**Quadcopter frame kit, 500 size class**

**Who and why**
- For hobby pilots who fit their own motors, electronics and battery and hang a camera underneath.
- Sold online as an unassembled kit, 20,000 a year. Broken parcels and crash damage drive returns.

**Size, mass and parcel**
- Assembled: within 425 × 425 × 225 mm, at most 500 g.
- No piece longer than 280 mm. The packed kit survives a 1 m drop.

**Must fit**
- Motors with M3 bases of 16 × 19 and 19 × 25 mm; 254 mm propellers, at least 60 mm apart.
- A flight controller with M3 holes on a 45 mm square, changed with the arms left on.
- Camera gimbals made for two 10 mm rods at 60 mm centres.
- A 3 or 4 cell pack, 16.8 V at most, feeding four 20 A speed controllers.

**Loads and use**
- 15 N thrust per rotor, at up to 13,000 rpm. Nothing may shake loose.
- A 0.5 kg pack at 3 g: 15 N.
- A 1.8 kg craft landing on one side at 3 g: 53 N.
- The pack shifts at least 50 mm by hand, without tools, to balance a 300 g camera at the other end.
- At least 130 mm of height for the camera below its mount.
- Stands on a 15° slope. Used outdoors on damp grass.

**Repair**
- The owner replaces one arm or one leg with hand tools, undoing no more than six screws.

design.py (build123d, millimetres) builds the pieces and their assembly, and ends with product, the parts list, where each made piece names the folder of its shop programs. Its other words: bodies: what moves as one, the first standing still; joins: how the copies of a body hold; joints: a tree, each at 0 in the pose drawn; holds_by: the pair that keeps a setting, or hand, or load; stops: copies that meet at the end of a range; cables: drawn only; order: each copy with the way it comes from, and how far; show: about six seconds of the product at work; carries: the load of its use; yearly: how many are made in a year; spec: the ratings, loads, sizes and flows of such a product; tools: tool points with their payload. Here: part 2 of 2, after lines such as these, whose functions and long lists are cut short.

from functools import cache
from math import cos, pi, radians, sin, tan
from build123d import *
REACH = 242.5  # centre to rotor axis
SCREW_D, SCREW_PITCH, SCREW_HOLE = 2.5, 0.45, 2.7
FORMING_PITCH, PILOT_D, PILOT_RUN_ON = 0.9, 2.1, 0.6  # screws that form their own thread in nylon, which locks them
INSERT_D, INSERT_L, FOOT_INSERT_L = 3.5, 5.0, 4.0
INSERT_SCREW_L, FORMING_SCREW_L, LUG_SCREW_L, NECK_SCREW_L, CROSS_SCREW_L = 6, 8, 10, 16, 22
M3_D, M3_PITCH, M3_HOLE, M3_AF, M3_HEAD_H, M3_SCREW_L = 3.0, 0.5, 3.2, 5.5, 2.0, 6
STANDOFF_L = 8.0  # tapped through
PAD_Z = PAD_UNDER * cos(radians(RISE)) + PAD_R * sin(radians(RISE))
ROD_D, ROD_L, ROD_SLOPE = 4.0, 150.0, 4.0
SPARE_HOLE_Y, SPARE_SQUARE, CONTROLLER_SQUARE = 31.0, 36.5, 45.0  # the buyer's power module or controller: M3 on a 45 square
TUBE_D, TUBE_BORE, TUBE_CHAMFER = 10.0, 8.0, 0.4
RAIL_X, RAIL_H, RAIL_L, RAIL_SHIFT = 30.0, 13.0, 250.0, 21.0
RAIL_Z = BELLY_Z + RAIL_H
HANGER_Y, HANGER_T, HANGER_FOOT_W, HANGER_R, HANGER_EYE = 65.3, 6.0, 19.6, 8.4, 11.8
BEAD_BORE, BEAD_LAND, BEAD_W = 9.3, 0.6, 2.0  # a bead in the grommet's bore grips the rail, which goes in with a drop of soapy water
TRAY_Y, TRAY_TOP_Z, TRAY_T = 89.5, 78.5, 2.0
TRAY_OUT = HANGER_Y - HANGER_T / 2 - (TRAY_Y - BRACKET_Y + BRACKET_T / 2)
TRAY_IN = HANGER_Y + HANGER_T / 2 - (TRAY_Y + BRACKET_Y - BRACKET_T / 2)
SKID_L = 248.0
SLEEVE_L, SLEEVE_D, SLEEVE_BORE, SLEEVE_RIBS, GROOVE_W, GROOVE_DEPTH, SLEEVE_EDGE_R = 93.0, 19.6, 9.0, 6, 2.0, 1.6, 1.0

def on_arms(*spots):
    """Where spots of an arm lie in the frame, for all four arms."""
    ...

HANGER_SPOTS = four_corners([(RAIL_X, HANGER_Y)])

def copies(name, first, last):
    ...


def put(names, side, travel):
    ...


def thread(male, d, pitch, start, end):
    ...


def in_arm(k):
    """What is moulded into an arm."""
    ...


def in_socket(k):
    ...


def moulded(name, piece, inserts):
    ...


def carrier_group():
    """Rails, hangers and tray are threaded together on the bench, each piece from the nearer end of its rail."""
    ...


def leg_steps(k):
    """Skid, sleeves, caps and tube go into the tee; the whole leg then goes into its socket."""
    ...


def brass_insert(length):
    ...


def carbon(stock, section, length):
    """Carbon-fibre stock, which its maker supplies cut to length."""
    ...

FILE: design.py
ABOVE, BELOW, FAR, NEAR = (0, 0, 1), (0, 0, -1), (0, 1, 0), (0, -1, 0)
NYLON = {"material": "PA6-GF30", "finish": "#36363b plastic"}
BOARD = {"material": "FR4", "finish": "#2c2c30 plastic"}  # black solder mask
RUBBER = {"material": "rubber NBR", "finish": "black rubber"}
CARBON_BLACK, CARBON_DENSITY = "#242427 plastic", 1.55e-3  # g/mm3
TUBE_STOCK, TUBE_SECTION = f"roll-wrapped carbon-fibre tube {TUBE_D:g} x {TUBE_BORE:g}", pi / 4 * (TUBE_D**2 - TUBE_BORE**2)

product = {
    "name": "Quadcopter frame kit",
    "yearly": 20000,
    "pieces": {
        "Bottom plate": {"folder": "bottom_plate", **BOARD},
        "Top plate": {"folder": "top_plate", **BOARD},
        "Arm": {"folder": "arm", **NYLON},
        "Arm rod": carbon(f"pultruded carbon-fibre rod {ROD_D:g} x {ROD_L:g}", pi / 4 * ROD_D**2, ROD_L),
        "Hanger": {"folder": "hanger", **NYLON},
        "Grommet": {"bought": f"rubber grommet for 10 mm rails, beaded bore {BEAD_BORE:g}, for a hole of {HANGER_EYE:g}", **RUBBER, "grams": 0.3},
        "Rail": carbon(f"{TUBE_STOCK} x {RAIL_L:g}, ends chamfered, two cross holes of {SCREW_HOLE:g}", TUBE_SECTION, RAIL_L),
        "Tray bracket": {"folder": "tray_bracket", **NYLON},
        "Battery tray": {"folder": "battery_tray", "material": "phenolic laminate", "finish": "#3c3c40 plastic"},
        "Leg socket": {"folder": "leg_socket", **NYLON},
        "Leg tube": {"folder": "leg_tube", "material": "PPS-GF40", "finish": CARBON_BLACK},
        "Tee": {"folder": "tee", **NYLON},
        "Skid tube": carbon(f"{TUBE_STOCK} x {SKID_L:g}, ends chamfered", TUBE_SECTION, SKID_L),
        "Foam sleeve": {"bought": f"ribbed EVA foam grip for 10 mm tube, {SLEEVE_L:g} long", "material": "foam", "finish": "#333335 rubber", "grams": 3.1},
        "Skid cap": {"bought": "round rubber end cap for 10 mm tube", **RUBBER, "grams": 1.0},
        "Insert": brass_insert(INSERT_L),
        "Foot insert": brass_insert(FOOT_INSERT_L),
        # Every M2.5 thread takes a drop of removable thread locker, which is not among the joins
        "Arm screw": {"bought": f"ISO4762 M2.5x{INSERT_SCREW_L}", "finish": "stainless steel"},  # 0.45 N m
        "Foot screw": {"bought": f"ISO4762 M2.5x{INSERT_SCREW_L}", "finish": "stainless steel"},  # 0.45 N m
        "Cross screw": {"bought": f"ISO4762 M2.5x{CROSS_SCREW_L}", "finish": "stainless steel"},  # 0.15 N m, 300 N
        "Skid pinch screw": {"bought": f"ISO4762 M2.5x{NECK_SCREW_L}", "finish": "stainless steel"},  # 0.15 N m, 300 N
        "Leg pinch screw": {"bought": f"ISO4762 M2.5x{LUG_SCREW_L}", "finish": "stainless steel"},  # 0.15 N m, 300 N
        "Clamp nut": {"bought": "ISO4032 M2.5", "finish": "stainless steel"},  # plain and free-running, held from turning by its pocket
        "Rail stop screw": {"bought": f"ISO4762 M2.5x{NECK_SCREW_L}", "finish": "stainless steel"},  # run up only until it touches the rail's thin wall
        "Rail stop nut": {"bought": "ISO4032 M2.5", "finish": "stainless steel"},
        "Tray screw": {"bought": f"countersunk thread-forming screw for plastics 2.5 x {FORMING_SCREW_L}", "material": "steel", "finish": "nickel", "grams": 0.3,
                       "threads": [thread(True, SCREW_D, -FORMING_PITCH, [0, 0, -1.5], [0, 0, -FORMING_SCREW_L])]},
        "Hanger screw": {"bought": f"pan-head thread-forming screw for plastics 2.5 x {FORMING_SCREW_L}", "material": "steel", "finish": "nickel", "grams": 0.4,
                         "threads": [thread(True, SCREW_D, -FORMING_PITCH, [0, 0, 0], [0, 0, -FORMING_SCREW_L])]},
        "Standoff": {"bought": f"nylon hexagon standoff M3 x {STANDOFF_L:g}, female-female", "material": "PA6", "finish": "white plastic", "grams": 0.2,
                     "threads": [thread(False, M3_D, M3_PITCH, [0, 0, 0], [0, 0, STANDOFF_L])]},
        "Nylon screw": {"bought": f"nylon hexagon-head screw M3 x {M3_SCREW_L}", "material": "PA6", "finish": "white plastic", "grams": 0.1,
                        "threads": [thread(True, M3_D, M3_PITCH, [0, 0, 0], [0, 0, -M3_SCREW_L])]},
    },
    "bodies": {"frame": ["Bottom plate-1"], "tray": ["Battery tray-1", *copies("Tray bracket", 1, 2), *copies("Tray screw", 1, 4)]},
    "joins": [
        *([f"Arm-{k}", name, "overmould"] for k in range(1, 5) for name in in_arm(k)),
        *([f"Leg socket-{k}", name, "overmould"] for k in (1, 2) for name in in_socket(k)),
        *([f"Grommet-{k}", f"Hanger-{k}", "snap"] for k in range(1, 5)),
        *([f"Grommet-{k}", f"Rail-{1 if x > 0 else 2}", "press"] for k, (x, y) in enumerate(HANGER_SPOTS, 1)),
        *([f"Tee-{k}", f"{name}-{k}", "clamp"] for k in (1, 2) for name in ("Leg tube", "Skid tube")),
        *([f"{name}-{k}", f"Skid tube-{(k + 1) // 2}", "press"] for k in range(1, 5) for name in ("Foam sleeve", "Skid cap")),
    ],
    "joints": [{"name": "tray slide", "type": "slide", "on": "frame", "moves": "tray", "at": [0, TRAY_Y, RAIL_Z], "axis": [0, 1, 0],
                "range": [TRAY_IN, TRAY_OUT], "holds_by": ["Tray bracket-1", "Rail-1"]}],  # all four clips grip alike
    "stops": [{"joint": "tray slide", "at": TRAY_IN, "between": ["Tray bracket-2", "Hanger-1"]},
              {"joint": "tray slide", "at": TRAY_OUT, "between": ["Tray bracket-1", "Hanger-1"]}],
    # Supply: the buyer's 3 or 4 cell pack, 16.8 V at most, on J1 of the bottom plate; J2 to J5 feed one 20 A speed controller each.
    # The kit is sold without motors, controllers, pack or leads, so it has no drives and no cables. It has no fuse or switch: the pack's plug disconnects it.
    "cables": [],
    # Arms and sockets are moulded round their rods and inserts, not slid over them
    "order": [
        {"put": ["Bottom plate-1"]},
        *(step for k in (1, 2) for step in (moulded(f"socket {k}", f"Leg socket-{k}", in_socket(k)), put([f"@socket {k}"], ABOVE, 10))),
        put(copies("Foot screw", 1, 8), BELOW, 10),
        put(copies("Standoff", 1, 4), BELOW, 8), put(copies("Nylon screw", 1, 4), ABOVE, 10),
        carrier_group(), put(["@carrier"], ABOVE, 30), put(copies("Hanger screw", 1, 8), BELOW, 12),
        *(step for k in range(1, 5) for step in (moulded(f"arm {k}", f"Arm-{k}", in_arm(k)), put([f"@arm {k}"], BELOW, 20),
                                                put(copies("Arm screw", 2 * k - 1, 2 * k), ABOVE, 10))),
        put(["Top plate-1"], BELOW, 20), put(copies("Arm screw", 9, 20), BELOW, 10),
        *leg_steps(1), *leg_steps(2),
    ],
    "show": [{"move": {"tray slide": TRAY_IN}, "seconds": 2}, {"move": {"tray slide": TRAY_OUT}, "seconds": 2}, {"move": {"tray slide": TRAY_IN / 2}, "seconds": 1},
             {"move": {"tray slide": 0}, "seconds": 1}],
    "tools": [{"on": "Battery tray-1", "at": [0, TRAY_Y, TRAY_TOP_Z], "payload_kg": 0.5}],
    "carries": [{"on": ["Battery tray-1"], "newtons": 15}],  # the 0.5 kg pack at 3 g, as the frame lies on the bench; its pull in flight is among the loads
    "spec": {"grams": 459, "size": [383, 383, 202], "volts": 16.8,
             "mates": [["Bottom plate-1", f"holes {CONTROLLER_SQUARE:g}"]],
             "loads": [{"on": "Arm-1", "newtons": 15, "way": BELOW, "at": [*on_arms((REACH, 0))[0], PAD_Z]},  # full thrust of one rotor
                       {"on": "Battery tray-1", "newtons": 15, "way": ABOVE},  # the pack hanging at 3 g
                       {"on": "Tee-1", "newtons": 53, "way": BELOW}]},  # 1.8 kg landing on one skid at 3 g
}
